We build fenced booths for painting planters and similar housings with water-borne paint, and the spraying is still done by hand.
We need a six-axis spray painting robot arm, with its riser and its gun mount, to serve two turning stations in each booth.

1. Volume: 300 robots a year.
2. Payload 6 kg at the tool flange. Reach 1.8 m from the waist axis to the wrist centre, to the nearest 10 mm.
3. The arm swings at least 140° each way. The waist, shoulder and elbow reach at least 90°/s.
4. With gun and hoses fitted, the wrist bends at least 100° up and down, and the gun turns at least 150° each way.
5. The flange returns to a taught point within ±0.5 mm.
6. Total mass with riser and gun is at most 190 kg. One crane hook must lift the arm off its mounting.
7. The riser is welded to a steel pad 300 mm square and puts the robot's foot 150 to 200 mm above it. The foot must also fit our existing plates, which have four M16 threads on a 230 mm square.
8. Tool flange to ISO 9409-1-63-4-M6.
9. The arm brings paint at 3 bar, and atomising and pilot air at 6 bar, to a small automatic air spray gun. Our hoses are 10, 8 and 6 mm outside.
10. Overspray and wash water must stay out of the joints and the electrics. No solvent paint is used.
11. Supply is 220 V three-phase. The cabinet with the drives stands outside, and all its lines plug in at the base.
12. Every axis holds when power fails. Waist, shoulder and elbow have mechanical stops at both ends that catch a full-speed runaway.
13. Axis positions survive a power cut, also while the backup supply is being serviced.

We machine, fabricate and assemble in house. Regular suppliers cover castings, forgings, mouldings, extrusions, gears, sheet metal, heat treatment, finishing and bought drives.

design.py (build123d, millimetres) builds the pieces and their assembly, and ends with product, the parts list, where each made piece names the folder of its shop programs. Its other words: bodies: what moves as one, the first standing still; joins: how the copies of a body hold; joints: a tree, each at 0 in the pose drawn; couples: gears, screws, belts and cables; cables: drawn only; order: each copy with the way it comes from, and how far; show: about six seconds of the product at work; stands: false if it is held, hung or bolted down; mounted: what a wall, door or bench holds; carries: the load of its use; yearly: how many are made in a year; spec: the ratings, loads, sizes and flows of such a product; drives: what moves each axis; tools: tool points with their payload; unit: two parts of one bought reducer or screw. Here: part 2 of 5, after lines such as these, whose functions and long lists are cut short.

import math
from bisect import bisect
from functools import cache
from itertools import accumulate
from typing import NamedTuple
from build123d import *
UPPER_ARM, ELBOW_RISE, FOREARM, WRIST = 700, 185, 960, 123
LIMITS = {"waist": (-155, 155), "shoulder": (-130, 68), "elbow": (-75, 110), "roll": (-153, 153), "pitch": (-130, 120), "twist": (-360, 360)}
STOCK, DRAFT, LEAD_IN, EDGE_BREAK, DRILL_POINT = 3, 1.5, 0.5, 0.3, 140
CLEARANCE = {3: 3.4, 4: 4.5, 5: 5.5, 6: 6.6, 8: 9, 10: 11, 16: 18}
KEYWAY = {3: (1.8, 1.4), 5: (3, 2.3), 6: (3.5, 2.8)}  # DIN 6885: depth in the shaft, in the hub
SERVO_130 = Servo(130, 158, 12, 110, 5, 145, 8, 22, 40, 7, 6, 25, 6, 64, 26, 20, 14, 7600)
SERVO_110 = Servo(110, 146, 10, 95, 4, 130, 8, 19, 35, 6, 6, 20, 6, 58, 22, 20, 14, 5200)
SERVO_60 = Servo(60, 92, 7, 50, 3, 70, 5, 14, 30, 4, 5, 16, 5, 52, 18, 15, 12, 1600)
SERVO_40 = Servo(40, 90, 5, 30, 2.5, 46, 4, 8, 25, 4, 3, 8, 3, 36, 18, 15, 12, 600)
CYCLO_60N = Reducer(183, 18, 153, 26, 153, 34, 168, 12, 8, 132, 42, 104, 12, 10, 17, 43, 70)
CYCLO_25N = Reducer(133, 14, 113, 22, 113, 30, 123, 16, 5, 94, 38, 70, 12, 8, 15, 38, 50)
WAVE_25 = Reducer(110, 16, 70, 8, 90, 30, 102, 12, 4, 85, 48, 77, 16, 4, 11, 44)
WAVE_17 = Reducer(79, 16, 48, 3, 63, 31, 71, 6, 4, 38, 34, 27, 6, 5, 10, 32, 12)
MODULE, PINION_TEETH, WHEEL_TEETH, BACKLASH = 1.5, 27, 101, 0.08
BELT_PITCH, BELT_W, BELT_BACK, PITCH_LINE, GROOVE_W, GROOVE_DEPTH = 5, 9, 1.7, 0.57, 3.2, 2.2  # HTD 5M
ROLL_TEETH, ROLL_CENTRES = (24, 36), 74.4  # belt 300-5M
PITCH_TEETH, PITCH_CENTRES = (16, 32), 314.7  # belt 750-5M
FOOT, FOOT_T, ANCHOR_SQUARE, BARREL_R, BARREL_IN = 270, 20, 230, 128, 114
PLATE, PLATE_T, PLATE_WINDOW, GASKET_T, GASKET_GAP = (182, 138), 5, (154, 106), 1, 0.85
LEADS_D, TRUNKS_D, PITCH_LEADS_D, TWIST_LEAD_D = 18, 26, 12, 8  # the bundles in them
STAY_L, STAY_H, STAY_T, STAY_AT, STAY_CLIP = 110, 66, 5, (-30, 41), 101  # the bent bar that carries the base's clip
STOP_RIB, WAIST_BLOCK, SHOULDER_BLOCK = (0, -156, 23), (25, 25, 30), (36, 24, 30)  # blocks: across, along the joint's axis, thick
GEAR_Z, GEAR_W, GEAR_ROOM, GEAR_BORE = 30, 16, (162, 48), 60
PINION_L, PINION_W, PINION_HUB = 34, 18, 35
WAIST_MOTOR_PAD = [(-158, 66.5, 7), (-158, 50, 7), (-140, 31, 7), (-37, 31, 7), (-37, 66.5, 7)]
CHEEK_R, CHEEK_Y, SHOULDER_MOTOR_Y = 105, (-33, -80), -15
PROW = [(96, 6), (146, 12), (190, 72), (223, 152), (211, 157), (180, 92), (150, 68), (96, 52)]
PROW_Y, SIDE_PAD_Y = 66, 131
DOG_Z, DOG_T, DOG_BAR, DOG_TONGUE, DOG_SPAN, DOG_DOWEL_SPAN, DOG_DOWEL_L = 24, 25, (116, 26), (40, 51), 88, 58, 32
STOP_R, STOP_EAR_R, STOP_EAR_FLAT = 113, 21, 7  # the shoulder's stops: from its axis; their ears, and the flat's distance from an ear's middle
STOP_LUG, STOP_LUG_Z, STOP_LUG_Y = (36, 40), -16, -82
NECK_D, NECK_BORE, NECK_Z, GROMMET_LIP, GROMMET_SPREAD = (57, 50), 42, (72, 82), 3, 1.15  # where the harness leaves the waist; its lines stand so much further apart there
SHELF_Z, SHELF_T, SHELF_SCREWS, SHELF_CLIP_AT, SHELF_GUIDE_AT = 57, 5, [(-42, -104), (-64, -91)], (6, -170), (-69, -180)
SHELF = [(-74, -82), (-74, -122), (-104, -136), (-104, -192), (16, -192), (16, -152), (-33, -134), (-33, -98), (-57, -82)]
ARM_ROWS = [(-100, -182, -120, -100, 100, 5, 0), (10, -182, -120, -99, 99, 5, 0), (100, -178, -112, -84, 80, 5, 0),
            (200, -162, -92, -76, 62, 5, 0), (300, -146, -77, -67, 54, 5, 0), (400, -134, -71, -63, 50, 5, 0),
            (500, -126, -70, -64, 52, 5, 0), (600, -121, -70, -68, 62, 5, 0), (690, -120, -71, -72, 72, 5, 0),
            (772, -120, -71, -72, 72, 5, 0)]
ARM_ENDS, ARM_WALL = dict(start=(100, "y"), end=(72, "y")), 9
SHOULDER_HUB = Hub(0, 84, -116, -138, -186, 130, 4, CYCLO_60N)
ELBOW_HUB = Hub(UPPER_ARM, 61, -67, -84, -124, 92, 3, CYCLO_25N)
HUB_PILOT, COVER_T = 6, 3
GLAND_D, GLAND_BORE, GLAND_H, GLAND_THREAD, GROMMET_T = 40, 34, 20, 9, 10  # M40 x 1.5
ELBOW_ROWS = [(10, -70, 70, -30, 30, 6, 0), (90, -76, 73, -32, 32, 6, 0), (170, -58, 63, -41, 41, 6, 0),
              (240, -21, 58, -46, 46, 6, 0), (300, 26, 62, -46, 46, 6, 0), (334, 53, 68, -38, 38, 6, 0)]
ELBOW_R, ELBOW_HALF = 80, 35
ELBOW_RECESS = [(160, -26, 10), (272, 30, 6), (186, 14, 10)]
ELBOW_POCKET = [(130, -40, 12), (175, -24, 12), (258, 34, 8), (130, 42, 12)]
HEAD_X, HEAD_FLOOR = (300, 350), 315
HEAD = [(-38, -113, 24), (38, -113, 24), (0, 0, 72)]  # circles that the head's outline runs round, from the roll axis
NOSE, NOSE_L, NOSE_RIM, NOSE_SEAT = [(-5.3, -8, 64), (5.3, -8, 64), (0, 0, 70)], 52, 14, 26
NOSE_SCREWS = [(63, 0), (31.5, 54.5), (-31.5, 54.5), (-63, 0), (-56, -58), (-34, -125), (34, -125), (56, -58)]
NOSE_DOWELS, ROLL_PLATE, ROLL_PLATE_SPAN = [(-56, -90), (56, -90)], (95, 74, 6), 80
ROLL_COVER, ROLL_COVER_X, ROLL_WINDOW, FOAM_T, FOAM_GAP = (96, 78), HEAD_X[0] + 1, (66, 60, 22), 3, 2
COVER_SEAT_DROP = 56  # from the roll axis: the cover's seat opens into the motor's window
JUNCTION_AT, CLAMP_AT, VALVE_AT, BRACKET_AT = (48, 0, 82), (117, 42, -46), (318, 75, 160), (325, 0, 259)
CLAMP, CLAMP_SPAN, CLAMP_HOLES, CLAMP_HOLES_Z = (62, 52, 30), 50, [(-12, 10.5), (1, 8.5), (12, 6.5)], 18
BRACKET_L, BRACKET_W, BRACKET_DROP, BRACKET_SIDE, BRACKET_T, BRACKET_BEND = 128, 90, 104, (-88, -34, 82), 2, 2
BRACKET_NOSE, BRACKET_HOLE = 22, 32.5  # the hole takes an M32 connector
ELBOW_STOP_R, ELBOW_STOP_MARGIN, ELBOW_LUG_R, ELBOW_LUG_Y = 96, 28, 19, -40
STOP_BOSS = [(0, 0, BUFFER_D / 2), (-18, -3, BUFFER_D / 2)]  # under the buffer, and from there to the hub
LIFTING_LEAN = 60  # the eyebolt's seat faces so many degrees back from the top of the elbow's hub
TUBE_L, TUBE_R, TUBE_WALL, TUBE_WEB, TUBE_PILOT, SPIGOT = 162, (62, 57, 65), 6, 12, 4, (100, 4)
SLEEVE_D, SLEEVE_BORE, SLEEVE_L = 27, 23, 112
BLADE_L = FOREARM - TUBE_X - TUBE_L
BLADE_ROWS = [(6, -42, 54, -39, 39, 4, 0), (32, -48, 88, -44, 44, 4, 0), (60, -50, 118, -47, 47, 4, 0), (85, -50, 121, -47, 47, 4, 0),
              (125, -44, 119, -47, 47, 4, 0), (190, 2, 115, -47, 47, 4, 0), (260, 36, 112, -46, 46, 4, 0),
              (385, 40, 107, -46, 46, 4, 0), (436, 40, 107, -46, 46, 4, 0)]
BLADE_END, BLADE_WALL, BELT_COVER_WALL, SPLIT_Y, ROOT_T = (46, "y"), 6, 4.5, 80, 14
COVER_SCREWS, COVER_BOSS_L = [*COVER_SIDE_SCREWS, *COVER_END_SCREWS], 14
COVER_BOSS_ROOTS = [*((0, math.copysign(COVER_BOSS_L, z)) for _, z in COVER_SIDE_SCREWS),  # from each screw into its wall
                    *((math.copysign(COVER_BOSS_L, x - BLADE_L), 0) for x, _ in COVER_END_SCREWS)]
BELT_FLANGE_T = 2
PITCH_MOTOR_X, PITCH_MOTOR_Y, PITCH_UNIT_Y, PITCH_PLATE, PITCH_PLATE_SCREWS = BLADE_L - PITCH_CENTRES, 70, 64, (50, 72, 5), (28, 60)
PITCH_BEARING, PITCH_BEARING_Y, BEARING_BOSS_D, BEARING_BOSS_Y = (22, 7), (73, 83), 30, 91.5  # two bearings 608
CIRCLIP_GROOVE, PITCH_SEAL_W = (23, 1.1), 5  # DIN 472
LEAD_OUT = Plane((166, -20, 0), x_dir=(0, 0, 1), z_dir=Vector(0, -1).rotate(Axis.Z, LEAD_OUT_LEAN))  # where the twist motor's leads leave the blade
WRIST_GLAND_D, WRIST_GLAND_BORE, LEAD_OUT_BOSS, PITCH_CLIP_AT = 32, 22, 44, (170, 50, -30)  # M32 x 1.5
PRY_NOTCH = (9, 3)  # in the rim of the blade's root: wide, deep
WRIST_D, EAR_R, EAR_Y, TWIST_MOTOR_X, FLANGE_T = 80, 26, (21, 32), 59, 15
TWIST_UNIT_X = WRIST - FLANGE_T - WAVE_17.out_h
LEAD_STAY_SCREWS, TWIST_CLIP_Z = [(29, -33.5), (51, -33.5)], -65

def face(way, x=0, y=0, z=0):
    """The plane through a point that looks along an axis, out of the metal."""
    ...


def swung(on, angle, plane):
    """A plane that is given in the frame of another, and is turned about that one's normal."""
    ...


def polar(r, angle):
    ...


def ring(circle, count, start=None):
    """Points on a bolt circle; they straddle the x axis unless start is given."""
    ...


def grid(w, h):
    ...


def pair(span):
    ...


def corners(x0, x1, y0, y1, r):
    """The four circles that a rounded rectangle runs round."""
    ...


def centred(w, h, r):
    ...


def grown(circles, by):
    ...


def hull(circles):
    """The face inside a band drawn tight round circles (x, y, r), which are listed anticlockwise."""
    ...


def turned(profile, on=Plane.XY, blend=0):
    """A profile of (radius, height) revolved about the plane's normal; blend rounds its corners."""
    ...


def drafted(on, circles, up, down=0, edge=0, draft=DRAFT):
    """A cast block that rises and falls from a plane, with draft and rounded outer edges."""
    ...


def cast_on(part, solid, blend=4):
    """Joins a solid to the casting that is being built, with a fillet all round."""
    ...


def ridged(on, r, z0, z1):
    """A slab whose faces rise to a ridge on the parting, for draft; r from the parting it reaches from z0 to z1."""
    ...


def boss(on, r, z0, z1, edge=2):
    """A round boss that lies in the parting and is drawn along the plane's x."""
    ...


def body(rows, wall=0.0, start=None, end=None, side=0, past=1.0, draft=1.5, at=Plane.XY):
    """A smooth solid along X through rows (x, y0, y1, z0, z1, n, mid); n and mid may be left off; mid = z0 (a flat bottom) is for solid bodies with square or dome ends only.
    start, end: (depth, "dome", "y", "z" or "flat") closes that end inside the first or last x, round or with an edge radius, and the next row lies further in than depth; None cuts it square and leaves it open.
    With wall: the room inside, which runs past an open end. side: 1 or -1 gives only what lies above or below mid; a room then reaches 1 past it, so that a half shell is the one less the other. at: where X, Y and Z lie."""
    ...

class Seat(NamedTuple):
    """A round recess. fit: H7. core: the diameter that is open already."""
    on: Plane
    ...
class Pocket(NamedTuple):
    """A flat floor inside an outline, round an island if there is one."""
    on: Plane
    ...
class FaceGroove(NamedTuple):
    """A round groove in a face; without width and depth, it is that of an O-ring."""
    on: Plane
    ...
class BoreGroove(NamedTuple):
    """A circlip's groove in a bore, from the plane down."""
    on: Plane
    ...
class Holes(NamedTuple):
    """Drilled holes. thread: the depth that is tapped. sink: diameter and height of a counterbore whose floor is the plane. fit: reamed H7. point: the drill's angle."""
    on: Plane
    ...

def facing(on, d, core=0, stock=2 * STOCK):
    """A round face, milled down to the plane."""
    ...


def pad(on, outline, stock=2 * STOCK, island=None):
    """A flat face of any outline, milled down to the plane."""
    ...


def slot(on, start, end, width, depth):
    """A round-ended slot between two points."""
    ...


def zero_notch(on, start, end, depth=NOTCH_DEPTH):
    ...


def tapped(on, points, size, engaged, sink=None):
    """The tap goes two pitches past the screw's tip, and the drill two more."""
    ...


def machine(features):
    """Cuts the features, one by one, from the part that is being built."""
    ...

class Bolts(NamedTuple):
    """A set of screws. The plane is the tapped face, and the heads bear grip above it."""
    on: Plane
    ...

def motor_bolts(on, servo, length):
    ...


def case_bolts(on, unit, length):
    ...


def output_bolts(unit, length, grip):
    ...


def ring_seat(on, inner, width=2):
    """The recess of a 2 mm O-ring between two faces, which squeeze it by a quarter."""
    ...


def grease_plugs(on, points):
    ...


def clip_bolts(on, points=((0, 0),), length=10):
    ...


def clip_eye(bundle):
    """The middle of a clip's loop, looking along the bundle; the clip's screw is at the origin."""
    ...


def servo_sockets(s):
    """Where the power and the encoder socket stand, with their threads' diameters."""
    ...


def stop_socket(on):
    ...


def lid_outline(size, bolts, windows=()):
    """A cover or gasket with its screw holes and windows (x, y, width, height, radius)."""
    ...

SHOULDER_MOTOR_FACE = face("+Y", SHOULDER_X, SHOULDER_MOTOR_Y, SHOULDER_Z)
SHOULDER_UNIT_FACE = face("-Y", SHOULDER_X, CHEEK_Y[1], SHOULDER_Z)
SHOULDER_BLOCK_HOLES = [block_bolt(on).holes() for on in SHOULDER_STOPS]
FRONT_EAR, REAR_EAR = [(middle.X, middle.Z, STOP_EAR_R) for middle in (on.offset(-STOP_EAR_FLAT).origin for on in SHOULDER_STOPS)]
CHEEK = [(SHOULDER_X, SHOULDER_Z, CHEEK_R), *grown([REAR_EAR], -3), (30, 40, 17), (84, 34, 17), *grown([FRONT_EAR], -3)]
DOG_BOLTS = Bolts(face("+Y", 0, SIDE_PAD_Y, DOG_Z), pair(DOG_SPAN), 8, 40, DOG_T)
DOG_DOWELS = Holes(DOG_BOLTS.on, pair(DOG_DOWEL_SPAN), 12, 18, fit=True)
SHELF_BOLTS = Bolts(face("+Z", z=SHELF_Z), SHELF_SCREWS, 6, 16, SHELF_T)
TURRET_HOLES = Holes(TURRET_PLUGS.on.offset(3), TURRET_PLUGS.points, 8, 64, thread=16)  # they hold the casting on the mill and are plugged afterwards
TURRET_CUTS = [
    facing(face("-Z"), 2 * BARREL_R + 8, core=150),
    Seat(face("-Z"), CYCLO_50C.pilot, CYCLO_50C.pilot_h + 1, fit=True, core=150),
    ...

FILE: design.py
@cache
def turret_blank():
    """Drum with its neck, motor pad, cheek with its ears, and prow as cast; the flask parts on y = 0."""
    with BuildPart() as part:
        with BuildSketch(Plane.XZ) as drum:
            Polygon((0, -8), (BARREL_R, -8), (BARREL_R, 58), (52, 64), (46, 69), (0, 70), align=None)
            fillet(drum.vertices().filter_by(lambda v: v.Y > 50 and v.X > 0), 5)
        revolve(axis=Axis.Z)
        add(ridged(Plane.XY.rotated((0, 0, 90)), BARREL_R, -2, 90), mode=Mode.INTERSECT)
        cast_on(part, drafted(Plane.XZ, WAIST_MOTOR_PAD, 68, 68, edge=3, draft=1.2), 6)
        cast_on(part, drafted(face("+Y", 0, 90, 33), centred(126, 44, 8), SIDE_PAD_Y + STOCK - 90), 6)
        back, thick = Plane.XZ.offset(-CHEEK_Y[0]), CHEEK_Y[0] - CHEEK_Y[1]
        cast_on(part, drafted(back, CHEEK, thick - 1, edge=4))
        add([drafted(back, [ear], thick + SHOULDER_BLOCK[1] + 1, edge=2) for ear in (FRONT_EAR, REAR_EAR)])
        add(drafted(SHOULDER_UNIT_FACE.offset(-2), [(0, 0, CYCLO_60N.flange / 2 + 2)], STOCK + 2, draft=10))
        add(turned([(0, 68), (NECK_D[0] / 2, 68), (NECK_D[1] / 2 - 0.5, NECK_Z[1] + 2.5), (0, NECK_Z[1] + 3.5)]))
        add(turned([(0, -22), (94, -22), (94, -18), (88, -12), (86, STOCK), (0, STOCK)], SHOULDER_MOTOR_FACE))
        with BuildSketch(Plane.XZ, mode=Mode.PRIVATE) as prow:
            Polygon(*PROW, align=None)
            fillet(prow.vertices().filter_by(lambda v: 100 < v.X < 200), 40)
            fillet(prow.vertices().filter_by(lambda v: v.Y > 140), 5)
        extrude(prow.sketch.face(), 60, taper=DRAFT)
        extrude(-prow.sketch.face(), PROW_Y, taper=DRAFT)
        add(turned([(0, 4), (74, 4), (72, -24), (65, -24), (64, -36), (60, -40), (0, -40)], SHOULDER_UNIT_FACE), mode=Mode.SUBTRACT)
    return part.part


def turret_room():
    """The cored room of the centre gear, with its print."""
    return turned([(0, -42), (82, -40), (88, -6), (88, 8), (85, 11), (78, 11), (77, 41), (73, 45), (0, 45)])


def make_turret():
    with BuildPart() as part:
        add(turret_blank())
        add(turret_room(), mode=Mode.SUBTRACT)
        machine([*TURRET_CUTS, TURRET_HOLES, *SHOULDER_BLOCK_HOLES])
    return part.part


STOP_DOG_CUTS = [DOG_BOLTS.passing(face("-Z")), DOG_DOWELS._replace(on=face("-Z"), depth=DOG_DOWEL_L - DOG_DOWELS.depth)]


def stop_dog_outline():
    with BuildSketch() as sketch:
        Rectangle(*DOG_BAR)
        Rectangle(*DOG_TONGUE, align=(Align.CENTER, Align.MIN))
        fillet(sketch.vertices(), 5)
    return sketch.sketch


def make_stop_dog():
    """A blow of 30 kN gives 115 MPa in its tongue, and 25 kN on each of its hardened dowels, which shear at 90."""
    with BuildPart() as part:
        extrude(stop_dog_outline(), DOG_T)
        machine(STOP_DOG_CUTS)
    return part.part


TRUNK_CLIP_BOLT = clip_bolts(face("+Z", *SHELF_CLIP_AT, SHELF_T))
SHELF_GUIDE_BOLTS = Bolts(face("+Z", *SHELF_GUIDE_AT, SHELF_T), pair(CLAMP_SPAN), 5, 16, 8)
SHELF_CUTS = [tapped(bolts.on, bolts.points, bolts.size, SHELF_T) for bolts in (TRUNK_CLIP_BOLT, SHELF_GUIDE_BOLTS)]


def harness_shelf_outline():
    with BuildSketch() as sketch:
        Polygon(*SHELF, align=None)
        fillet(sketch.vertices(), 6)
        with Locations(*SHELF_SCREWS):
            Circle(CLEARANCE[SHELF_BOLTS.size] / 2, mode=Mode.SUBTRACT)
    return sketch.sketch


def make_harness_shelf():
    """It holds trunks and hoses on the turret, where the waist's twist ends and the shoulder's loop begins."""
    with BuildPart() as part:
        extrude(harness_shelf_outline(), SHELF_T)
        machine(SHELF_CUTS)
    return part.part


def tooth_gaps(teeth):
    """The gaps of an involute spur gear that has a tooth on +x."""
    pitch_r, angle = MODULE * teeth / 2, math.radians(20)
    base_r, root_r, out_r = pitch_r * math.cos(angle), pitch_r - 1.25 * MODULE, pitch_r + 1.1 * MODULE
    involute = lambda a: math.tan(a) - a
    half = lambda r: math.degrees((math.pi * MODULE / 2 + BACKLASH) / 2 / pitch_r - involute(angle) + involute(math.acos(min(base_r / r, 1))))
    radii = [root_r, (root_r + out_r) / 2, out_r]
    left, right = ([polar(r, side * half(r)) for r in radii] for side in (1, -1))
    gap = Face(Wire([Edge.make_three_point_arc(*right), Edge.make_line(right[-1], left[-1]), Edge.make_three_point_arc(*left[::-1]), Edge.make_line(left[0], right[0])]))
    return [Rot(Z=360 * (k + 0.5) / teeth) * gap for k in range(teeth)]


def keyway(bore, key, z0, z1):
    """The slot in a hub, toward +x."""
    return Solid.make_box(bore / 2 + KEYWAY[key][1], key, z1 - z0, Plane((0, -key / 2, z0)))


def keyseat(shaft, key, length, middle):
    """The round-ended seat in a shaft along z, toward +x."""
    return Pocket(face("+X", shaft / 2, 0, middle), [(0, side * (length - key) / 2, key / 2) for side in (-1, 1)], KEYWAY[key][0])


def key_place(seat):
    return seat.on.offset(-seat.depth).location


def bored(bore, z0, z1):
    """The bore that closes a profile, from z1 back to z0, with a lead-in at both ends."""
    return [(bore / 2 + LEAD_IN, z1), (bore / 2, z1 - LEAD_IN), (bore / 2, z0 + LEAD_IN), (bore / 2 + LEAD_IN, z0)]


def centre_gear_profile(bore=GEAR_BORE):
    tip, top = MODULE * (WHEEL_TEETH + 2) / 2, GEAR_ROOM[1] - GEAR_Z
    return [(tip - 0.5, 0), (tip, 0.5), (tip, GEAR_W - 0.5), (tip - 0.5, GEAR_W), (35, GEAR_W), (35, top), *bored(bore, 0, top)]


def make_centre_gear():
    with BuildPart() as part:
        add(turned(centre_gear_profile()))
        extrude(tooth_gaps(WHEEL_TEETH), GEAR_W, dir=(0, 0, 1), mode=Mode.SUBTRACT)
        add(keyway(GEAR_BORE, 6, 0, GEAR_ROOM[1] - GEAR_Z), mode=Mode.SUBTRACT)
    return part.part


def pinion_profile(bore=SERVO_130.shaft):
    tip = MODULE * (PINION_TEETH + 2) / 2
    return [(tip - 0.8, 0), (tip, 0.8), (tip, PINION_W), (PINION_HUB / 2, PINION_W), (PINION_HUB / 2, PINION_L), *bored(bore, 0, PINION_L)]


def make_waist_pinion():
    with BuildPart() as part:
        add(turned(pinion_profile()))
        extrude(tooth_gaps(PINION_TEETH), PINION_W, dir=(0, 0, 1), mode=Mode.SUBTRACT)
        add(keyway(SERVO_130.shaft, SERVO_130.key, 0, PINION_L), mode=Mode.SUBTRACT)
    return part.part


# ================================================================ upper arm
# Drawn to 38 and 24 kN each, at a friction of 0.15, the screws hold 3550 and 1510 N m; an emergency stop gives 3000 and 1225.
SHOULDER_OUTPUT_BOLTS, ELBOW_OUTPUT_BOLTS = [output_bolts(hub.reducer, length, hub.inner - HUB_PILOT - hub.web + hub.ring_t) for hub, length in ((SHOULDER_HUB, 35), (ELBOW_HUB, 25))]
SHOULDER_COVER_BOLTS, ELBOW_COVER_BOLTS = [Bolts(face("-Y", hub.x, hub.outer), ring(hub.r + hub.mouth / 2, 6), 4, 12, COVER_T + GASKET_GAP, "ISO7380") for hub in (SHOULDER_HUB, ELBOW_HUB)]
SHOULDER_DRAIN, ELBOW_DRAIN = [grease_plugs(face("-Y", hub.x, hub.web), [(-15, 0)]) for hub in (SHOULDER_HUB, ELBOW_HUB)]  # under the covers
ARM_CLAMP_BOLTS = Bolts(Plane((150, -176, 0), x_dir=(0, 0, 1), z_dir=(0, -1, 0)), pair(CLAMP_SPAN), 5, 16, 8)
ARM_EARTH_BOLT = Bolts(face("-Y", y=SHOULDER_HUB.web), [(0, 0)], 5, 8, 1)


def hub_cuts(hub, output, cover, drain):
    inner, outer, web = face("+Y", hub.x, hub.inner), face("-Y", hub.x, hub.outer), face("-Y", hub.x, hub.web)
    return [facing(inner, 2 * hub.r + 4), Seat(inner, hub.reducer.out, HUB_PILOT, fit=True), ring_seat(inner.offset(-HUB_PILOT), hub.reducer.face_ring),
            facing(outer, 2 * hub.r + 4, core=hub.mouth - 10), facing(web, hub.mouth - 4, stock=4), output.passing(web), cover.holes(),
            tapped(web, drain.points, drain.size, hub.inner - HUB_PILOT - hub.web)]


UPPER_ARM_CUTS = [
    *hub_cuts(SHOULDER_HUB, SHOULDER_OUTPUT_BOLTS, SHOULDER_COVER_BOLTS, SHOULDER_DRAIN),
    *hub_cuts(ELBOW_HUB, ELBOW_OUTPUT_BOLTS, ELBOW_COVER_BOLTS, ELBOW_DRAIN),
    zero_notch(face("+Y", STOP_R, STOP_LUG_Y + 1, STOP_LUG_Z), *pair(STOP_LUG[0])),
    zero_notch(face("+Y", UPPER_ARM - ELBOW_STOP_R, ELBOW_LUG_Y + 1), *pair(2 * ELBOW_LUG_R)),
    pad(ARM_CLAMP_BOLTS.on, corners(-50, 50, -24, 56, 11)),
    ARM_CLAMP_BOLTS.holes(),
    ARM_EARTH_BOLT.holes(),
]


@cache
def upper_arm_blank():
    """The arm with its hubs, stop lugs and clamp pad as cast; the flask parts on z = 0."""
    with BuildPart() as part:
        add(body(ARM_ROWS, **ARM_ENDS))
        for hub in (SHOULDER_HUB, ELBOW_HUB):
            add(boss(Plane((hub.x, 0, 0), x_dir=(0, 0, 1), z_dir=(0, 1, 0)), hub.r, hub.outer - 2.5, hub.inner + 2.5))
        cast_on(part, drafted(face("+Z", STOP_R), corners(-STOP_LUG[0] / 2, STOP_LUG[0] / 2, -125, STOP_LUG_Y, 4), STOP_LUG[1] / 2 + STOP_LUG_Z, STOP_LUG[1] / 2 - STOP_LUG_Z, edge=2), 3)
        cast_on(part, boss(Plane((UPPER_ARM - ELBOW_STOP_R, 0, 0), x_dir=(0, 0, 1), z_dir=(0, 1, 0)), ELBOW_LUG_R, -78, ELBOW_LUG_Y))
        cast_on(part, drafted(Plane.XY, corners(139, 161, -179, -160, 4), 34, 34, edge=2), 2)
    return part.part


@cache
def upper_arm_room():
    """The core: the arm's hollow, less the bolting webs, the cover rims and a pad behind each stop lug, with a print through each mouth."""
    with BuildPart() as part:
        add(body(ARM_ROWS, ARM_WALL, **ARM_ENDS))
        for hub in (SHOULDER_HUB, ELBOW_HUB):
            axis = Plane((hub.x, 0, 0), x_dir=(0, 0, 1), z_dir=(0, 1, 0))
            add(turned([(0, hub.web - 2.5), (hub.r - 12, hub.web - 2.5), (hub.r - 2, hub.inner), (0, hub.inner)], axis), mode=Mode.SUBTRACT)
            add(turned([(0, hub.outer), (hub.r - 1, hub.outer), (hub.r - 3, hub.outer + 14), (0, hub.outer + 14)], axis), mode=Mode.SUBTRACT)
            add(boss(axis, hub.mouth / 2, hub.outer - 45, hub.outer + 22))
        add(drafted(face("-Y", STOP_R - 8, -100, STOP_LUG_Z), [(0, 0, 76)], 30, draft=35), mode=Mode.SUBTRACT)
        add(drafted(face("-Y", UPPER_ARM - ELBOW_STOP_R + 8, -72), [(0, 0, 62)], 14, draft=35), mode=Mode.SUBTRACT)
    return part.part


def make_upper_arm():
    with BuildPart() as part:
        add(upper_arm_blank())
        add(upper_arm_room(), mode=Mode.SUBTRACT)
        machine(UPPER_ARM_CUTS)
    return part.part


def clamp_ring_outline(hub, bolts):
    with BuildSketch() as sketch:
        Circle(hub.reducer.out_circle / 2 + bolts.size)
        Circle(hub.reducer.out_circle / 2 - bolts.size - 2, mode=Mode.SUBTRACT)
        with Locations(*bolts.points):
            Circle(CLEARANCE[bolts.size] / 2, mode=Mode.SUBTRACT)
    return sketch.sketch


def make_shoulder_clamp_ring():
    """It spreads the output screws' load, to 140 MPa on the casting."""
    with BuildPart() as part:
        extrude(clamp_ring_outline(SHOULDER_HUB, SHOULDER_OUTPUT_BOLTS), SHOULDER_HUB.ring_t)
    return part.part


def make_elbow_clamp_ring():
    with BuildPart() as part:
        extrude(clamp_ring_outline(ELBOW_HUB, ELBOW_OUTPUT_BOLTS), ELBOW_HUB.ring_t)
    return part.part


def hub_cover_outline(hub, bolts, hole=GLAND_D + 0.5):
    with BuildSketch() as sketch:
        Circle(hub.r - 0.5)
        Circle(hole / 2, mode=Mode.SUBTRACT)
        with Locations(*bolts.points):
            Circle(CLEARANCE[bolts.size] / 2, mode=Mode.SUBTRACT)
    return sketch.sketch


def make_shoulder_cover():
    with BuildPart() as part:
        extrude(hub_cover_outline(SHOULDER_HUB, SHOULDER_COVER_BOLTS), COVER_T)
    return part.part


def make_elbow_cover():
    with BuildPart() as part:
        extrude(hub_cover_outline(ELBOW_HUB, ELBOW_COVER_BOLTS), COVER_T)
    return part.part


def make_shoulder_cover_gasket():
    with BuildPart() as part:
        extrude(hub_cover_outline(SHOULDER_HUB, SHOULDER_COVER_BOLTS, SHOULDER_HUB.mouth), GASKET_T)
    return part.part


def make_elbow_cover_gasket():
    with BuildPart() as part:
        extrude(hub_cover_outline(ELBOW_HUB, ELBOW_COVER_BOLTS, ELBOW_HUB.mouth), GASKET_T)
    return part.part


# ================================================================ elbow
ELBOW_MOTOR_FACE, ELBOW_UNIT_FACE = face("+Y", y=ELBOW_HALF), face("-Y", y=-ELBOW_HALF)
HEAD_FACE, ROLL_MOTOR_FACE = face("+X", HEAD_X[1], 0, ELBOW_RISE), face("+X", HEAD_FLOOR, 0, ELBOW_RISE - ROLL_CENTRES)
MOTOR_POCKET, PULLEY_POCKET = corners(-48, 48, -ROLL_CENTRES - 39.5, -ROLL_CENTRES + 39.5, 8), corners(-33, 33, -60, 33, 22)
MOTOR_WINDOW = centred(SERVO_60.frame + 5, SERVO_60.frame + 5, 8)  # the motor's plate shuts it over all of its travel
# Drawn to 9.3 kN each, at a friction of 0.15, the sixteen screws hold 1370 N m; an emergency stop gives 1225.
ELBOW_CASE_BOLTS = case_bolts(ELBOW_UNIT_FACE, CYCLO_25N, 25)
ELBOW_MOTOR_BOLTS = motor_bolts(ELBOW_MOTOR_FACE, SERVO_110, 25)
ELBOW_STOP_AT = polar(ELBOW_STOP_R, ELBOW_STOP_MARGIN - 90 - LIMITS["elbow"][0])
ELBOW_STOP = face("-Y", ELBOW_STOP_AT[0], -ELBOW_HALF, ELBOW_STOP_AT[1])
ELBOW_PLUG = grease_plugs(face("+Z", 0, 0, ELBOW_R - 2), pair(20))
# The robot is lifted by an eyebolt DIN 580 M10, rated 230 kg, in place of this plug. With the waist at 0, the shoulder at 1 and the elbow at -61
# the eye stands upright, 785 above the centre of its 148 kg
LIFTING_PLUG = Bolts(swung(Plane.XZ, LIFTING_LEAN, face("+Y", y=ELBOW_R - 2)), [(0, 0)], 10, 10, 0, "ISO4026")
LIFTING_HOLE = tapped(LIFTING_PLUG.on, LIFTING_PLUG.points, LIFTING_PLUG.size, 17, sink=(28, 4))
ROLL_PLATE_BOLTS = Bolts(ROLL_MOTOR_FACE, pair(ROLL_PLATE_SPAN), 6, 16, ROLL_PLATE[2])
ROLL_COVER_BOLTS = Bolts(face("-X", ROLL_COVER_X, 0, ELBOW_RISE), grid(82, 50), 4, 12, COVER_T + FOAM_GAP, "ISO7380")
NOSE_BOLTS = Bolts(HEAD_FACE, NOSE_SCREWS, 5, 20, 9)
JUNCTION_BOLTS = Bolts(face("+Z", *JUNCTION_AT), [(-20, -16), (-20, 16)], 4, 25, 18)
BRACKET_BOLTS = Bolts(face("+Z", *BRACKET_AT), [(0, -18), (0, 18)], 5, 12, BRACKET_T, "ISO7380")
ELBOW_CLAMP_BOLTS = Bolts(face("+Y", *CLAMP_AT), pair(CLAMP_SPAN), 5, 16, 8)
VALVE_BOLTS = Bolts(face("+Y", *VALVE_AT), [(0, -20), (0, 20)], 4, 25, 18)
ELBOW_DATUM = Seat(ELBOW_UNIT_FACE.offset(-45), 40, 13, fit=True)  # the motor side's seats are centred on this bore
ELBOW_CUTS = [
    facing(ELBOW_UNIT_FACE, 2 * ELBOW_R + 4, core=96),
    Seat(ELBOW_UNIT_FACE, CYCLO_25N.pilot, CYCLO_25N.pilot_h + 1, fit=True, core=80),
    Seat(ELBOW_UNIT_FACE.offset(-23), 96, 22),
    ELBOW_DATUM,
    ELBOW_CASE_BOLTS.holes(),
    *stop_socket(ELBOW_STOP),
    zero_notch(ELBOW_UNIT_FACE, (0, 6 - ELBOW_R), (0, -ELBOW_R - 1)),
    pad(ELBOW_CLAMP_BOLTS.on, centred(84, 40, 11)),
    facing(ELBOW_MOTOR_FACE, 2 * ELBOW_R + 4),
    Seat(ELBOW_MOTOR_FACE, SERVO_110.pilot, 6, fit=True),
    Seat(ELBOW_MOTOR_FACE.offset(-6), 47, 9, fit=True),  # lip seal 35 x 47 x 7
    ELBOW_MOTOR_BOLTS.holes(),
    ELBOW_CLAMP_BOLTS.holes(),
    pad(VALVE_BOLTS.on, centred(50, 84, 11)),
    VALVE_BOLTS.holes(),
    pad(HEAD_FACE, grown(HEAD, 10)),
    Pocket(HEAD_FACE, MOTOR_POCKET, HEAD_X[1] - HEAD_FLOOR),
    Pocket(HEAD_FACE, PULLEY_POCKET, HEAD_X[1] - HEAD_FLOOR),
    Pocket(face("+X", HEAD_FLOOR, 0, ELBOW_RISE), centred(*ROLL_WINDOW), HEAD_FLOOR - ROLL_COVER_X + 2),
    Pocket(ROLL_MOTOR_FACE, MOTOR_WINDOW, 19),
    ROLL_PLATE_BOLTS.holes(),
    NOSE_BOLTS.holes(),
    Holes(HEAD_FACE, NOSE_DOWELS, 5, 8, fit=True),
    pad(JUNCTION_BOLTS.on, centred(84, 76, 11)),
    JUNCTION_BOLTS.holes(),
    pad(BRACKET_BOLTS.on, centred(60, 76, 11)),
    BRACKET_BOLTS.holes(),
    ELBOW_PLUG.holes(sink=(16, 4))._replace(depth=35),
]

@cache
def elbow_blank():
    """Hub, wedge and upright head as cast, with their pads; the flask parts on y = 0."""
    with BuildPart() as part:
        extrude(HEAD_FACE.offset(10) * hull(HEAD), -70)
        add(drafted(Plane.XZ, corners(HEAD_X[0] - 2, HEAD_X[1] + 4.5, 48.2, 290, 4), 80, 80), mode=Mode.INTERSECT)
        cast_on(part, body(ELBOW_ROWS, at=Plane.XZ), 6)
        cast_on(part, drafted(Plane.XZ, [(0, 0, ELBOW_R)], ELBOW_HALF + STOCK, ELBOW_HALF + STOCK, edge=2))
        add(drafted(Plane.XZ, corners(15, 82, 50, JUNCTION_AT[2] + STOCK, 5), 26, 26, edge=2))
        add(drafted(Plane.XZ, corners(307, 343, 235, BRACKET_AT[2] + STOCK, 4), 28, 28, edge=2))
        add(drafted(face("+Y", VALVE_AT[0], 50, VALVE_AT[2]), centred(28, 62, 8), VALVE_AT[1] + STOCK - 50))
        cast_on(part, drafted(face("+Y", CLAMP_AT[0], 15, CLAMP_AT[2]), [(x, y, 9) for x, y in pair(CLAMP_SPAN)], CLAMP_AT[1] + STOCK - 15), 3)
        add(drafted(ELBOW_STOP.offset(-15), STOP_BOSS, 15 + STOCK, edge=2))
        add(drafted(Plane.XZ.offset(-50), grown(ELBOW_RECESS, 2), 19, edge=3, draft=6), mode=Mode.SUBTRACT)
        add(turned([(0, 4), (54, 4), (52, -20), (45, -20), (44, -30), (41, -33), (0, -33)], ELBOW_UNIT_FACE), mode=Mode.SUBTRACT)
    return part.part


@cache
def elbow_rooms():
    """The cores of the wedge's hollow and of the belt room, each with its print."""
    with BuildPart() as belt_room:
        wide, high = ROLL_COVER[0] / 2 + 2, ROLL_COVER[1] / 2 + 3
        add(drafted(Plane.XZ, corners(ROLL_COVER_X - 30, ROLL_COVER_X + 10, ELBOW_RISE - COVER_SEAT_DROP, ELBOW_RISE + high, 6), wide, wide, edge=3))
        split(bisect_by=ROLL_COVER_BOLTS.on)
        add(drafted(Plane.XZ, corners(HEAD_FLOOR + STOCK, HEAD_X[1] + 40, 79, 144, 6), 44, 44, edge=4))
        add(drafted(Plane.XZ, corners(HEAD_FLOOR + STOCK + 1, HEAD_X[1] + 36, 120, 190, 8), 26, 26, edge=6))
        add(drafted(Plane.XZ, corners(ROLL_COVER_X - 20, HEAD_X[1] + 38, 158, 212, 8), 28, 28, edge=6))
    return drafted(Plane.XZ, ELBOW_POCKET, 75, 20, edge=4), belt_room.part


def make_elbow_housing():
    with BuildPart() as part:
        add(elbow_blank())
        add(elbow_rooms(), mode=Mode.SUBTRACT)
        machine([*ELBOW_CUTS, LIFTING_HOLE, ROLL_COVER_BOLTS.holes()])
    return part.part


def roll_cover_outline():
    with BuildSketch() as sketch:
        add(lid_outline(ROLL_COVER, ROLL_COVER_BOLTS))
        Circle((GLAND_D + 0.5) / 2, mode=Mode.SUBTRACT)
    return sketch.sketch


def make_roll_cover():
    """With this cover and the roll motor off, the belt comes out backward over the wrist connector."""
    with BuildPart() as part:
        extrude(roll_cover_outline(), COVER_T)
    return part.part


def make_roll_cover_gasket():
    """Closed-cell EPDM, which takes up the cast seat."""
    with BuildPart() as part:
        extrude(lid_outline(ROLL_COVER, ROLL_COVER_BOLTS, [(0, 0, *ROLL_WINDOW)]), FOAM_T)
    return part.part


ROLL_CASE_BOLTS = case_bolts(face("-Z", z=NOSE_SEAT), WAVE_25, 25)
ACCESS_PLUGS = Bolts(face("+Z", 0, -ROLL_CENTRES, 12), pair(ROLL_PLATE_SPAN), 8, 8, 0, "ISO4026")  # over the belt's tension screws
ROLL_HOUSING_CUTS = [
    pad(face("-Z"), [(x, -y, r + 10) for x, y, r in HEAD[::-1]]),
    Seat(face("-Z"), WAVE_25.flange + 4, 8, core=80),
    Seat(face("-Z", z=8), WAVE_25.flange, NOSE_SEAT - 8, fit=True, core=80),
    Seat(face("-Z", z=NOSE_SEAT), WAVE_25.case + 2, NOSE_L - NOSE_SEAT + 4, core=80),
    Seat(face("-Z", y=-ROLL_CENTRES), 26, 5),
    ROLL_CASE_BOLTS.holes(),
    Holes(face("-Z"), [(x, -y) for x, y in NOSE_DOWELS], 5, 7, fit=True),
    facing(face("+Z", z=NOSE_L), 170, core=84),
    zero_notch(face("+Z", z=NOSE_L), (0, TUBE_R[0] - 4), (0, TUBE_R[0] + 10)),
    NOSE_BOLTS.passing(face("+Z", z=NOSE_BOLTS.grip), NOSE_L - NOSE_BOLTS.grip),
    tapped(ACCESS_PLUGS.on, ACCESS_PLUGS.points, 8, 12, sink=(9.5, NOSE_L - 12)),
]


@cache
def roll_housing_blank():
    """It runs from the head's outline to a round nose; the flask parts at its back."""
    with BuildPart() as part:
        blend = lambda share: [tuple(a + (b - a) * share for a, b in zip(p, q)) for p, q in zip(HEAD, NOSE)]
        stations = ((-STOCK, HEAD), (NOSE_RIM, grown(blend(0.08), -0.4)), (34, grown(blend(0.42), -0.4)), (NOSE_L + STOCK, NOSE))
        loft([Plane.XY.offset(z) * hull(circles) for z, circles in stations])
    return part.part


def roll_housing_room():
    """The core of the reducer's seat, with a print at each end."""
    return turned([(0, -30), (51, -30), (52.5, -STOCK), (51.5, NOSE_SEAT - 5), (49.5, NOSE_SEAT - STOCK), (43.5, NOSE_SEAT - STOCK), (42, NOSE_L + 20), (0, NOSE_L + 20)])


def make_roll_housing():
    with BuildPart() as part:
        add(roll_housing_blank())
        add(roll_housing_room(), mode=Mode.SUBTRACT)
        machine(ROLL_HOUSING_CUTS)
    return part.part


ROLL_MOTOR_BOLTS = motor_bolts(face("-Z"), SERVO_60, 12)
PITCH_MOTOR_BOLTS = motor_bolts(face("-Z"), SERVO_40, 10)
PITCH_PLATE_BOLTS = Bolts(face("+Y", PITCH_MOTOR_X, PITCH_MOTOR_Y), grid(*PITCH_PLATE_SCREWS), 4, 12, PITCH_PLATE[2])


def motor_plate_outline(size, servo, bolts, along):
    """Its slots let the motor slide 2 mm each way, to tension the belt."""
    with BuildSketch() as sketch:
        RectangleRounded(*size[:2], 8)
        Circle(servo.pilot / 2 - 1, mode=Mode.SUBTRACT)
        with Locations(*bolts.points):
            SlotCenterToCenter(4, CLEARANCE[bolts.size], rotation=along, mode=Mode.SUBTRACT)
    return sketch.sketch


def motor_plate_cuts(size, servo):
    return [Seat(face("-Z"), servo.pilot, size[2] + 0.5, fit=True, core=servo.pilot - 2), tapped(face("-Z"), ring(servo.circle, 4), servo.bolt, size[2])]


def make_roll_motor_plate():
    with BuildPart() as part:
        extrude(motor_plate_outline(ROLL_PLATE, SERVO_60, ROLL_PLATE_BOLTS, 90), ROLL_PLATE[2])
        machine(motor_plate_cuts(ROLL_PLATE, SERVO_60))
    return part.part


def make_pitch_motor_plate():
    with BuildPart() as part:
        extrude(motor_plate_outline(PITCH_PLATE, SERVO_40, PITCH_PLATE_BOLTS, 0), PITCH_PLATE[2])
        machine(motor_plate_cuts(PITCH_PLATE, SERVO_40))
    return part.part


def make_cable_bracket():
    """A roof over the roll motor, with a back that carries the wrist connector and a guard on the motor side."""
    t, r, half, (x0, x1, drop) = BRACKET_T, BRACKET_BEND, BRACKET_W / 2, BRACKET_SIDE
    with BuildPart() as part:
        with BuildSketch(Plane.XZ) as back:
            Polygon((BRACKET_NOSE, 0), (BRACKET_NOSE, t), (-BRACKET_L, t), (-BRACKET_L, -BRACKET_DROP), (t - BRACKET_L, -BRACKET_DROP), (t - BRACKET_L, 0), align=None)
            fillet(back.vertices().sort_by_distance((-BRACKET_L, t))[0], r + t)
            fillet(back.vertices().sort_by_distance((t - BRACKET_L, 0))[0], r)
        extrude(amount=half, both=True)
        with BuildSketch(Plane.YZ.offset(x0)) as guard:
            Polygon((half - 1, 0), (half + r + 2, 0), (half + r + 2, -drop), (half + r + t + 2, -drop), (half + r + t + 2, t), (half - 1, t), align=None)
            fillet(guard.vertices().sort_by_distance((half + r + t + 2, t))[0], r + t)
            fillet(guard.vertices().sort_by_distance((half + r + 2, 0))[0], r)
        extrude(amount=x1 - x0)
        with BuildSketch():
            with Locations(*BRACKET_BOLTS.points):
                Circle(CLEARANCE[5] / 2)
        extrude(amount=t, mode=Mode.SUBTRACT)
        with BuildSketch(face("+X", -BRACKET_L, 0, ELBOW_RISE - BRACKET_AT[2])):
            Circle(BRACKET_HOLE / 2)
        extrude(amount=t, mode=Mode.SUBTRACT)
    return part.part


HOSE_CLAMP_CUTS = [*[Holes(face("-Y", x, -10, CLAMP_HOLES_Z), [(0, 0)], d, CLAMP[1] / 2 + 1) for x, d in CLAMP_HOLES],
                   *[Holes(face("+Y", x, CLAMP[1] - 10, CLAMP_HOLES_Z), [(0, 0)], d, CLAMP[1] / 2 + 1) for x, d in CLAMP_HOLES],
                   ELBOW_CLAMP_BOLTS.passing(face("+Z", z=ELBOW_CLAMP_BOLTS.grip), CLAMP[2] - ELBOW_CLAMP_BOLTS.grip)]
HOSE_CLAMP_SLOTS = [slot(face("-Z"), (x, 10), (x, 10 - CLAMP[1]), d - 1, CLAMP_HOLES_Z) for x, d in CLAMP_HOLES]
HOSE_CLAMP_OUTLINE = corners(-CLAMP[0] / 2 - 2, CLAMP[0] / 2 + 2, -10, CLAMP[1] - 10, 8)


def make_hose_guide():
    """A saddle that is open underneath: the hoses click in sideways, with their fittings on."""
    with BuildPart() as part:
        extrude(hull(HOSE_CLAMP_OUTLINE), CLAMP[2])
        machine([*HOSE_CLAMP_CUTS, *HOSE_CLAMP_SLOTS])
    return part.part


# ================================================================ pulleys: the flange lies under z = 0 and the teeth above it
def tip_radius(teeth):
    return teeth * BELT_PITCH / math.tau - PITCH_LINE


def grooves(teeth):
    floor = tip_radius(teeth) - GROOVE_DEPTH + GROOVE_W / 2
    return [Rot(Z=360 * k / teeth) * hull([(floor, 0, GROOVE_W / 2), (floor + 4, 0, GROOVE_W / 2)]) for k in range(teeth)]


def flange_radius(teeth):
    return round(tip_radius(teeth) + 3)


def toothed(teeth, width):
    """The part of a pulley's profile from the back of its flange to the end of its teeth."""
    r = tip_radius(teeth)
    return [(flange_radius(teeth), -1.5), (flange_radius(teeth), 0), (r, 0), (r, width - LEAD_IN), (r - LEAD_IN, width)]


PULLEY_W, ROLL_HUB, PITCH_HUB = 11.5, 15, 10
ROLL_MOTOR_PULLEY = [(13, -ROLL_HUB), (13, -1.5), *toothed(ROLL_TEETH[0], PULLEY_W), *bored(SERVO_60.shaft, -ROLL_HUB, PULLEY_W)]
PITCH_MOTOR_PULLEY = [(9, -PITCH_HUB), (9, -1.5), *toothed(PITCH_TEETH[0], PULLEY_W), *bored(SERVO_40.shaft, -PITCH_HUB, PULLEY_W)]
ROLL_PULLEY = [(25, -4), (25, -1.5), *toothed(ROLL_TEETH[1], PULLEY_W), (14.5, PULLEY_W), (14.5, -1), (21, -1), (21, -3.5), (21.5, -4)]
# The pitch pulley is a bell that reaches over the outer bearing; its hub bears on that bearing's inner ring.
BELL_D, BELL_WEB, BELL_HUB = 36, 1.5, (-3.5, 4.5)
PITCH_PULLEY = [(8, BELL_HUB[0]), (8, -1.5), *toothed(PITCH_TEETH[1], PULLEY_W), (BELL_D / 2, PULLEY_W), (BELL_D / 2, BELL_HUB[1]), *bored(SERVO_40.shaft, *BELL_HUB)]
BELL_RECESS = FaceGroove(face("+Z", z=BELL_HUB[1]), 12.5, (BELL_D - 12.5) / 2, BELL_HUB[1] - BELL_WEB)
ROLL_PULLEY_BOLTS = Bolts(face("-Z", z=-14), ring(36, 4), 3, 20, PULLEY_W + 1)
ROLL_PULLEY_CUTS = [ROLL_PULLEY_BOLTS.passing(face("+Z", z=PULLEY_W))]


def make_roll_motor_pulley():
    with BuildPart() as part:
        add(turned(ROLL_MOTOR_PULLEY))
        extrude(grooves(ROLL_TEETH[0]), PULLEY_W, mode=Mode.SUBTRACT)
        add(keyway(SERVO_60.shaft, SERVO_60.key, -ROLL_HUB, PULLEY_W), mode=Mode.SUBTRACT)
    return part.part


def make_roll_pulley():
    with BuildPart() as part:
        add(turned(ROLL_PULLEY))
        extrude(grooves(ROLL_TEETH[1]), PULLEY_W, mode=Mode.SUBTRACT)
        machine(ROLL_PULLEY_CUTS)
    return part.part


def make_pitch_motor_pulley():
    with BuildPart() as part:
        add(turned(PITCH_MOTOR_PULLEY))
        extrude(grooves(PITCH_TEETH[0]), PULLEY_W, mode=Mode.SUBTRACT)
        add(keyway(SERVO_40.shaft, SERVO_40.key, -PITCH_HUB, PULLEY_W), mode=Mode.SUBTRACT)
    return part.part


def pitch_belt_flange_outline():
    with BuildSketch() as sketch:
        Circle(flange_radius(PITCH_TEETH[0]))
        Circle(CLEARANCE[SERVO_40.end_screw] / 2, mode=Mode.SUBTRACT)
    return sketch.sketch


def make_pitch_belt_flange():
    """It holds the pitch motor's pulley on its shaft, and is its second flange, which keeps the long belt on."""
    with BuildPart() as part:
        extrude(pitch_belt_flange_outline(), BELT_FLANGE_T)
    return part.part


def make_pitch_pulley():
    with BuildPart() as part:
        add(turned(PITCH_PULLEY))
        extrude(grooves(PITCH_TEETH[1]), PULLEY_W, mode=Mode.SUBTRACT)
        machine([BELL_RECESS])
        add(keyway(SERVO_40.shaft, SERVO_40.key, *BELL_HUB), mode=Mode.SUBTRACT)
    return part.part


# ================================================================ forearm
ROLL_OUTPUT_BOLTS = output_bolts(WAVE_25, 20, TUBE_WEB)
BLADE_BOLTS = Bolts(face("+Z", z=TUBE_L), [polar(58, a) for a in (65, 90, 115, 180, 245, 270, 295)], 5, 20, ROOT_T - 3)
BLADE_DOWEL = [(57, 0)]
FOREARM_TUBE_CUTS = [
    facing(face("-Z", z=-TUBE_PILOT), 2 * TUBE_R[0] + 6),
    Seat(face("-Z", z=-TUBE_PILOT), WAVE_25.out, TUBE_PILOT, fit=True),
    Seat(face("-Z"), SLEEVE_D, TUBE_WEB + 4, fit=True),
    ROLL_OUTPUT_BOLTS.passing(face("-Z")),
    zero_notch(face("-Z", z=-TUBE_PILOT), (0, 4 - TUBE_R[0]), (0, -TUBE_R[0] - 1)),
    facing(face("+Z", z=TUBE_L), 2 * TUBE_R[2] + 6, core=84),
    Seat(face("+Z", z=TUBE_L), SPIGOT[0], SPIGOT[1] + 1, fit=True, core=84),
    BLADE_BOLTS.holes(),
    Holes(face("+Z", z=TUBE_L), BLADE_DOWEL, 5, 8, fit=True),
    Holes(face("+Z", z=TUBE_WEB), ROLL_OUTPUT_BOLTS.points, CLEARANCE[WAVE_25.out_bolt], 0, sink=(16, 4)),
    Holes(face("+Z", z=TUBE_WEB), [(0, 0)], 20, 0, sink=(36, 4)),
]


@cache
def forearm_tube_blank():
    """A waisted barrel; the flask parts on y = 0."""
    back, front = -TUBE_PILOT - 5, TUBE_L + 5
    with BuildPart() as part:
        with BuildSketch(Plane.XZ):
            with BuildLine():
                Spline((TUBE_R[0], back), (TUBE_R[1], 70), (TUBE_R[2], TUBE_L - 18), tangents=[(-0.1, 1), (0, 1)])
                Polyline((TUBE_R[2], TUBE_L - 18), (TUBE_R[2], front), (0, front), (0, back), (TUBE_R[0], back))
            make_face()
        revolve(axis=Axis.Z)
        add(ridged(Plane.XY.rotated((0, 0, 90)), TUBE_R[2], back + 2.5, front - 2.5), mode=Mode.INTERSECT)
    return part.part


@cache
def forearm_tube_room():
    """The core, with a print at each end."""
    floor, waist, mouth = TUBE_WEB + 2, TUBE_R[1] - TUBE_WALL, SPIGOT[0] / 2 - 2.5
    with BuildPart() as part:
        with BuildSketch(Plane.XZ) as room:
            Polygon((0, -36), (10, -35), (10, floor), (waist + 3, floor), (waist, 70), (waist + 5, TUBE_L - 36), (mouth, TUBE_L - 20), (mouth, TUBE_L + 45), (0, TUBE_L + 47), align=None)
            fillet(room.vertices().filter_by(lambda v: v.X > 40 and v.Y < TUBE_L), 5)
        revolve(axis=Axis.Z)
    return part.part


def make_forearm_tube():
    with BuildPart() as part:
        add(forearm_tube_blank())
        add(forearm_tube_room(), mode=Mode.SUBTRACT)
        machine(FOREARM_TUBE_CUTS)
    return part.part


def roll_sleeve_profile():
    """Its neck is 0.06 tight in the forearm tube."""
    r, bore = SLEEVE_D / 2, SLEEVE_BORE / 2
    return [(r - 0.2, -SLEEVE_L), (r - 0.2, -TUBE_WEB - 1), (r + 0.03, -TUBE_WEB), (r + 0.03, 0), (17, 0), (17, 3), *bored(2 * bore, -SLEEVE_L, 3)]


def make_roll_sleeve():
    with BuildPart() as part:
        add(turned(roll_sleeve_profile()))
    return part.part


SPLIT_FACE, PITCH_UNIT_FACE = face("+Y", y=SPLIT_Y), face("-Y", BLADE_L, PITCH_UNIT_Y)
WAVE_SEAT_DEPTH, WAVE_CASE_RING, BEARING_LIP_Y = WAVE_17.pilot_h + 0.5, 56, PITCH_BEARING_Y[1] + PITCH_BEARING[1]
SPLIT_OUTLINE = corners(4, BLADE_L + 62, -62, 62, 26)
PITCH_CASE_BOLTS = case_bolts(PITCH_UNIT_FACE, WAVE_17, 25)
BELT_COVER_BOLTS = Bolts(SPLIT_FACE, COVER_SCREWS, 4, 16, 8)
PITCH_CLIP_BOLT = clip_bolts(face("+Y", *PITCH_CLIP_AT), length=12)
WRIST_ARM_CUTS = [
    facing(face("+Y", BLADE_L, BEARING_BOSS_Y), BEARING_BOSS_D + 12),
    pad(face("+Y", BLADE_L, SPLIT_Y), [(0, 0, 68)], BEARING_BOSS_Y - SPLIT_Y, island=[(0, 0, BEARING_BOSS_D / 2)]),
    pad(SPLIT_FACE, corners(4, BLADE_L - 24, -62, 62, 26)),
    Pocket(face("+Y", PITCH_MOTOR_X, SPLIT_Y), centred(PITCH_PLATE[0] + 6, PITCH_PLATE[1] + 1, 8), SPLIT_Y - PITCH_MOTOR_Y),
    PITCH_PLATE_BOLTS.holes(),
    BELT_COVER_BOLTS.holes(),
    PITCH_CLIP_BOLT.holes(sink=(18, 5)),
    pad(face("+Y", y=TUBE_R[2] - PRY_NOTCH[1]), corners(-12, PRY_NOTCH[0], -28, 28, 5.5)),
    facing(face("-Y", BLADE_L, 46), 104, stock=12),
    Seat(face("-Y", BLADE_L, 46), WAVE_17.flange + 2, PITCH_UNIT_Y - 46),
    zero_notch(face("-Y", BLADE_L, 46), (WAVE_17.flange / 2, 0), (BLADE_END[0] + 1, 0)),
    Seat(PITCH_UNIT_FACE, WAVE_17.pilot, WAVE_SEAT_DEPTH, fit=True),
    Seat(PITCH_UNIT_FACE.offset(-WAVE_SEAT_DEPTH), PITCH_BEARING[0], BEARING_LIP_Y - PITCH_UNIT_Y - WAVE_SEAT_DEPTH, fit=True),  # lip seal and both bearings
    BoreGroove(face("-Y", BLADE_L, PITCH_BEARING_Y[0] - CIRCLIP_GROOVE[1]), *CIRCLIP_GROOVE),
    Seat(face("-Y", BLADE_L, BEARING_LIP_Y), PITCH_BEARING[0] - 3, 2),
    FaceGroove(PITCH_UNIT_FACE, WAVE_CASE_RING),
    PITCH_CASE_BOLTS.holes(),
    facing(face("-X", -SPIGOT[1]), 2 * TUBE_R[2] + 6, core=40),
    pad(face("-X"), [(0, 0, TUBE_R[2] + 8)], SPIGOT[1], island=[(0, 0, SPIGOT[0] / 2 - 0.02)]),
    BLADE_BOLTS.passing(face("-X")),
    Holes(face("-X"), BLADE_DOWEL, 5, 7, fit=True),
]
BLADE_SPOT_FACES = [Pocket(face(way, 0, 0, side * 70), corners(BLADE_BOLTS.grip, 34, -56, 56, 7), 22.5) for way, side in (("+Z", 1), ("-Z", -1))]
BLADE_SPOT_FACES += [Pocket(face("-Y", 0, -70), corners(BLADE_BOLTS.grip, 34, -50, 50, 7), 18)]
LEAD_OUT_CUTS = [facing(LEAD_OUT, LEAD_OUT_BOSS + 2), tapped(LEAD_OUT, [(0, 0)], WRIST_GLAND_D, GLAND_THREAD + 1)]


@cache
def blade_skin():
    return body(BLADE_ROWS, end=BLADE_END)


@cache
def wrist_arm_blank():
    """The blade less its cover, with root flange and the bosses of gland, wrist and bearings as cast; the flask parts on z = 0."""
    with BuildPart() as part:
        add(blade_skin())
        add(drafted(Plane.XY.offset(0.5), corners(-20, 460, -80, SPLIT_Y + STOCK + 0.5, 5), 60, 60), mode=Mode.INTERSECT)
        add(boss(Plane((0, 0, 0), x_dir=(0, 0, 1), z_dir=(1, 0, 0)), TUBE_R[2], -SPIGOT[1] - 2.5, ROOT_T))
        add(boss(Plane((BLADE_L, 0, 0), x_dir=(0, 0, 1), z_dir=(0, 1, 0)), 44, 38, 66))
        add(boss(LEAD_OUT, LEAD_OUT_BOSS / 2, -12, STOCK))
        cast_on(part, boss(Plane((BLADE_L, 0, 0), x_dir=(0, 0, 1), z_dir=(0, 1, 0)), BEARING_BOSS_D / 2 + 2.5, 70, BEARING_BOSS_Y + 2.5), 3)
    return part.part


@cache
def wrist_arm_room():
    """The core: the blade's hollow, less motor ledges and screw bosses, with prints through the root and the open side."""
    with BuildPart() as part:
        add(body(BLADE_ROWS, BLADE_WALL, end=BLADE_END))
        add(Solid.make_box(BLADE_L - 54 - ROOT_T, SPLIT_Y + 70, 120, Plane((ROOT_T, -64, -60))), mode=Mode.INTERSECT)
        for side in (-1, 1):
            extrude(face("+Y", PITCH_MOTOR_X, 54, side * 40) * hull(centred(44, 33, 4)), PITCH_MOTOR_Y + STOCK - 54, mode=Mode.SUBTRACT)
        for (x, z), (u, v) in zip(COVER_SCREWS, COVER_BOSS_ROOTS):
            extrude(face("+Y", x, 64) * hull([(0, z, 5.5), (u, z + v, 8)]), 30, mode=Mode.SUBTRACT)
        extrude(PITCH_CLIP_BOLT.on.offset(-17) * hull([(0, 0, 7), (0, 14, 8)]), 17 + STOCK, mode=Mode.SUBTRACT)
        add(boss(Plane((0, 0, 0), x_dir=(0, 0, 1), z_dir=(1, 0, 0)), 30, -45, 24))
    return part.part


def make_wrist_arm():
    with BuildPart() as part:
        add(wrist_arm_blank())
        add(wrist_arm_room(), mode=Mode.SUBTRACT)
        machine([*WRIST_ARM_CUTS, *BLADE_SPOT_FACES, *LEAD_OUT_CUTS])
    return part.part


BELT_COVER_CUTS = [pad(face("-Y", y=SPLIT_Y + GASKET_GAP), SPLIT_OUTLINE), BELT_COVER_BOLTS.passing(SPLIT_FACE.offset(BELT_COVER_BOLTS.grip), 32)]


@cache
def belt_cover_blank():
    """The blade's outer side; the flask parts at its rim."""
    with BuildPart() as part:
        add(blade_skin())
        split(bisect_by=SPLIT_FACE.offset(-2.5))
    return part.part


@cache
def belt_cover_room():
    """The belt's room, less the screw bosses."""
    with BuildPart() as part:
        add(body(BLADE_ROWS, BELT_COVER_WALL, end=BLADE_END))
        split(bisect_by=SPLIT_FACE.offset(-2.5))
        for (x, z), (u, v) in zip(COVER_SCREWS, COVER_BOSS_ROOTS):
            add(drafted(face("-Y", x, 125), [(0, z, 7.5), (u, z + v, 10)], 55, draft=2), mode=Mode.SUBTRACT)
    return part.part


@cache
def make_belt_cover():
    with BuildPart() as part:
        add(belt_cover_blank())
        add(belt_cover_room(), mode=Mode.SUBTRACT)
        machine(BELT_COVER_CUTS)
    return part.part


def make_belt_cover_gasket():
    rim = SPLIT_FACE.offset(GASKET_GAP).to_local_coords(make_belt_cover().faces().sort_by(Axis.Y)[0])
    with BuildPart() as part:
        extrude(rim, GASKET_T, dir=(0, 0, 1))
    return part.part


# The pitch shaft lies along z as its reducer does: the wave generator on its upper end, its collar between the bearings.
# The belt's 90 N put 115 N on the outer bearing, whose rating is 3450: over 100 000 hours at full speed.
SHAFT_Z = (PITCH_UNIT_Y - BEARING_LIP_Y + BELL_HUB[0] - BELL_HUB[1], TWIST_MOTOR_X + SERVO_40.shaft_l - TWIST_UNIT_X)
SHAFT_COLLAR = (PITCH_UNIT_Y - PITCH_BEARING_Y[1], PITCH_UNIT_Y - PITCH_BEARING_Y[0] - PITCH_BEARING[1])
SHAFT_SEATS = [keyseat(8, 3, 8, SHAFT_Z[1] - 6), keyseat(8, 3, 6, SHAFT_Z[0] + 4.5)]
PITCH_WAVE_BOLT = Bolts(face("+Z", z=SHAFT_Z[1]), [(0, 0)], 3, 8, 3)
PITCH_PULLEY_BOLT = Bolts(face("-Z", z=SHAFT_Z[0] + 0.5), [(0, 0)], 3, 6, 1.5, "ISO7380")


def pitch_shaft_profile(d=SERVO_40.shaft):
    r, low, high = d / 2, PITCH_PULLEY_BOLT.on.origin.Z, SHAFT_Z[1]
    return [(0, low), (r - 0.3, low), (r, low + LEAD_IN), (r, SHAFT_COLLAR[0]), (5.5, SHAFT_COLLAR[0]), (5.5, SHAFT_COLLAR[1]), (r, SHAFT_COLLAR[1]),
            (r, high - LEAD_IN), (r - 0.3, high), (0, high)]


def make_pitch_shaft():
    with BuildPart() as part:
        add(turned(pitch_shaft_profile()))
        machine([*SHAFT_SEATS, PITCH_WAVE_BOLT.holes(), PITCH_PULLEY_BOLT.holes()])
    return part.part


# ================================================================ wrist and gun mount
PITCH_OUTPUT_BOLTS = output_bolts(WAVE_17, 12, 4)
TWIST_UNIT_FACE = face("+X", TWIST_UNIT_X)
TWIST_CASE_BOLTS = case_bolts(TWIST_UNIT_FACE, WAVE_17, 25)
TWIST_MOTOR_BOLTS = motor_bolts(face("-X", TWIST_MOTOR_X), SERVO_40, 12)
TWIST_SEAT_FLOOR, TWIST_WALL = TWIST_UNIT_FACE.offset(-WAVE_SEAT_DEPTH), TWIST_UNIT_X - WAVE_SEAT_DEPTH - TWIST_MOTOR_X
LEAD_STAY_BOLTS = Bolts(face("-Y", y=-clip_eye(TWIST_LEAD_D).origin.Z), LEAD_STAY_SCREWS, 4, 12, STAY_T)
WRIST_BODY_CUTS = [
    Seat(TWIST_UNIT_FACE, WAVE_17.pilot, WAVE_SEAT_DEPTH, fit=True),
    Seat(TWIST_SEAT_FLOOR, SERVO_40.pilot, TWIST_WALL + 1.5, fit=True),  # lip seal and motor
    FaceGroove(TWIST_UNIT_FACE, WAVE_CASE_RING),
    TWIST_CASE_BOLTS.holes(),
    tapped(TWIST_SEAT_FLOOR, TWIST_MOTOR_BOLTS.points, 4, TWIST_WALL, sink=(6, WAVE_SEAT_DEPTH)),
    pad(face("+Y", y=EAR_Y[1]), corners(-45, 40, -45, 45, 11), 9),
    Seat(face("+Y", y=EAR_Y[1]), WAVE_17.out, EAR_Y[1] - PITCH_UNIT_Y + WAVE_17.out_h, fit=True),
    ring_seat(face("+Y", y=PITCH_UNIT_Y - WAVE_17.out_h), WAVE_17.face_ring),
    zero_notch(face("+Y", y=WRIST_D / 2), (38, 0), (TWIST_UNIT_X + 2, 0), 4),  # for pitch and for twist
    pad(face("+Y", y=EAR_Y[0] - 1), corners(-52, 130, -76, 76, 24), 21, island=[(0, 0, EAR_R), (50, 0, 50)]),
    pad(face("-Y", y=EAR_Y[0]), corners(-45, 22, -56, 56, 11), 62),
    pad(face("-Y", y=EAR_Y[0]), corners(0, TWIST_MOTOR_X, -28, 28, 7.5), 62),
    pad(LEAD_STAY_BOLTS.on, corners(12, TWIST_MOTOR_X, -50, -12, 7.5), 34),
    LEAD_STAY_BOLTS.holes(),
    PITCH_OUTPUT_BOLTS.passing(face("-Y", y=EAR_Y[0] + WAVE_17.out_bolt), WAVE_17.out_bolt),
]


def make_wrist_body():
    """A barrel that is open on one side for the twist motor; its ear is bolted to the pitch reducer."""
    with BuildPart() as part:
        with BuildSketch(Plane.YZ.offset(-EAR_R - 1)):
            Circle(WRIST_D / 2)
        extrude(amount=TWIST_UNIT_X + EAR_R + 1)
        machine(WRIST_BODY_CUTS)
    return part.part


TWIST_CLIP_BOLTS = clip_bolts(face("-Z"), [(TWIST_MOTOR_X - on.origin.Z - clip_eye(TWIST_LEAD_D).origin.X, -TWIST_CLIP_Z) for on, _ in servo_sockets(SERVO_40)], 8)
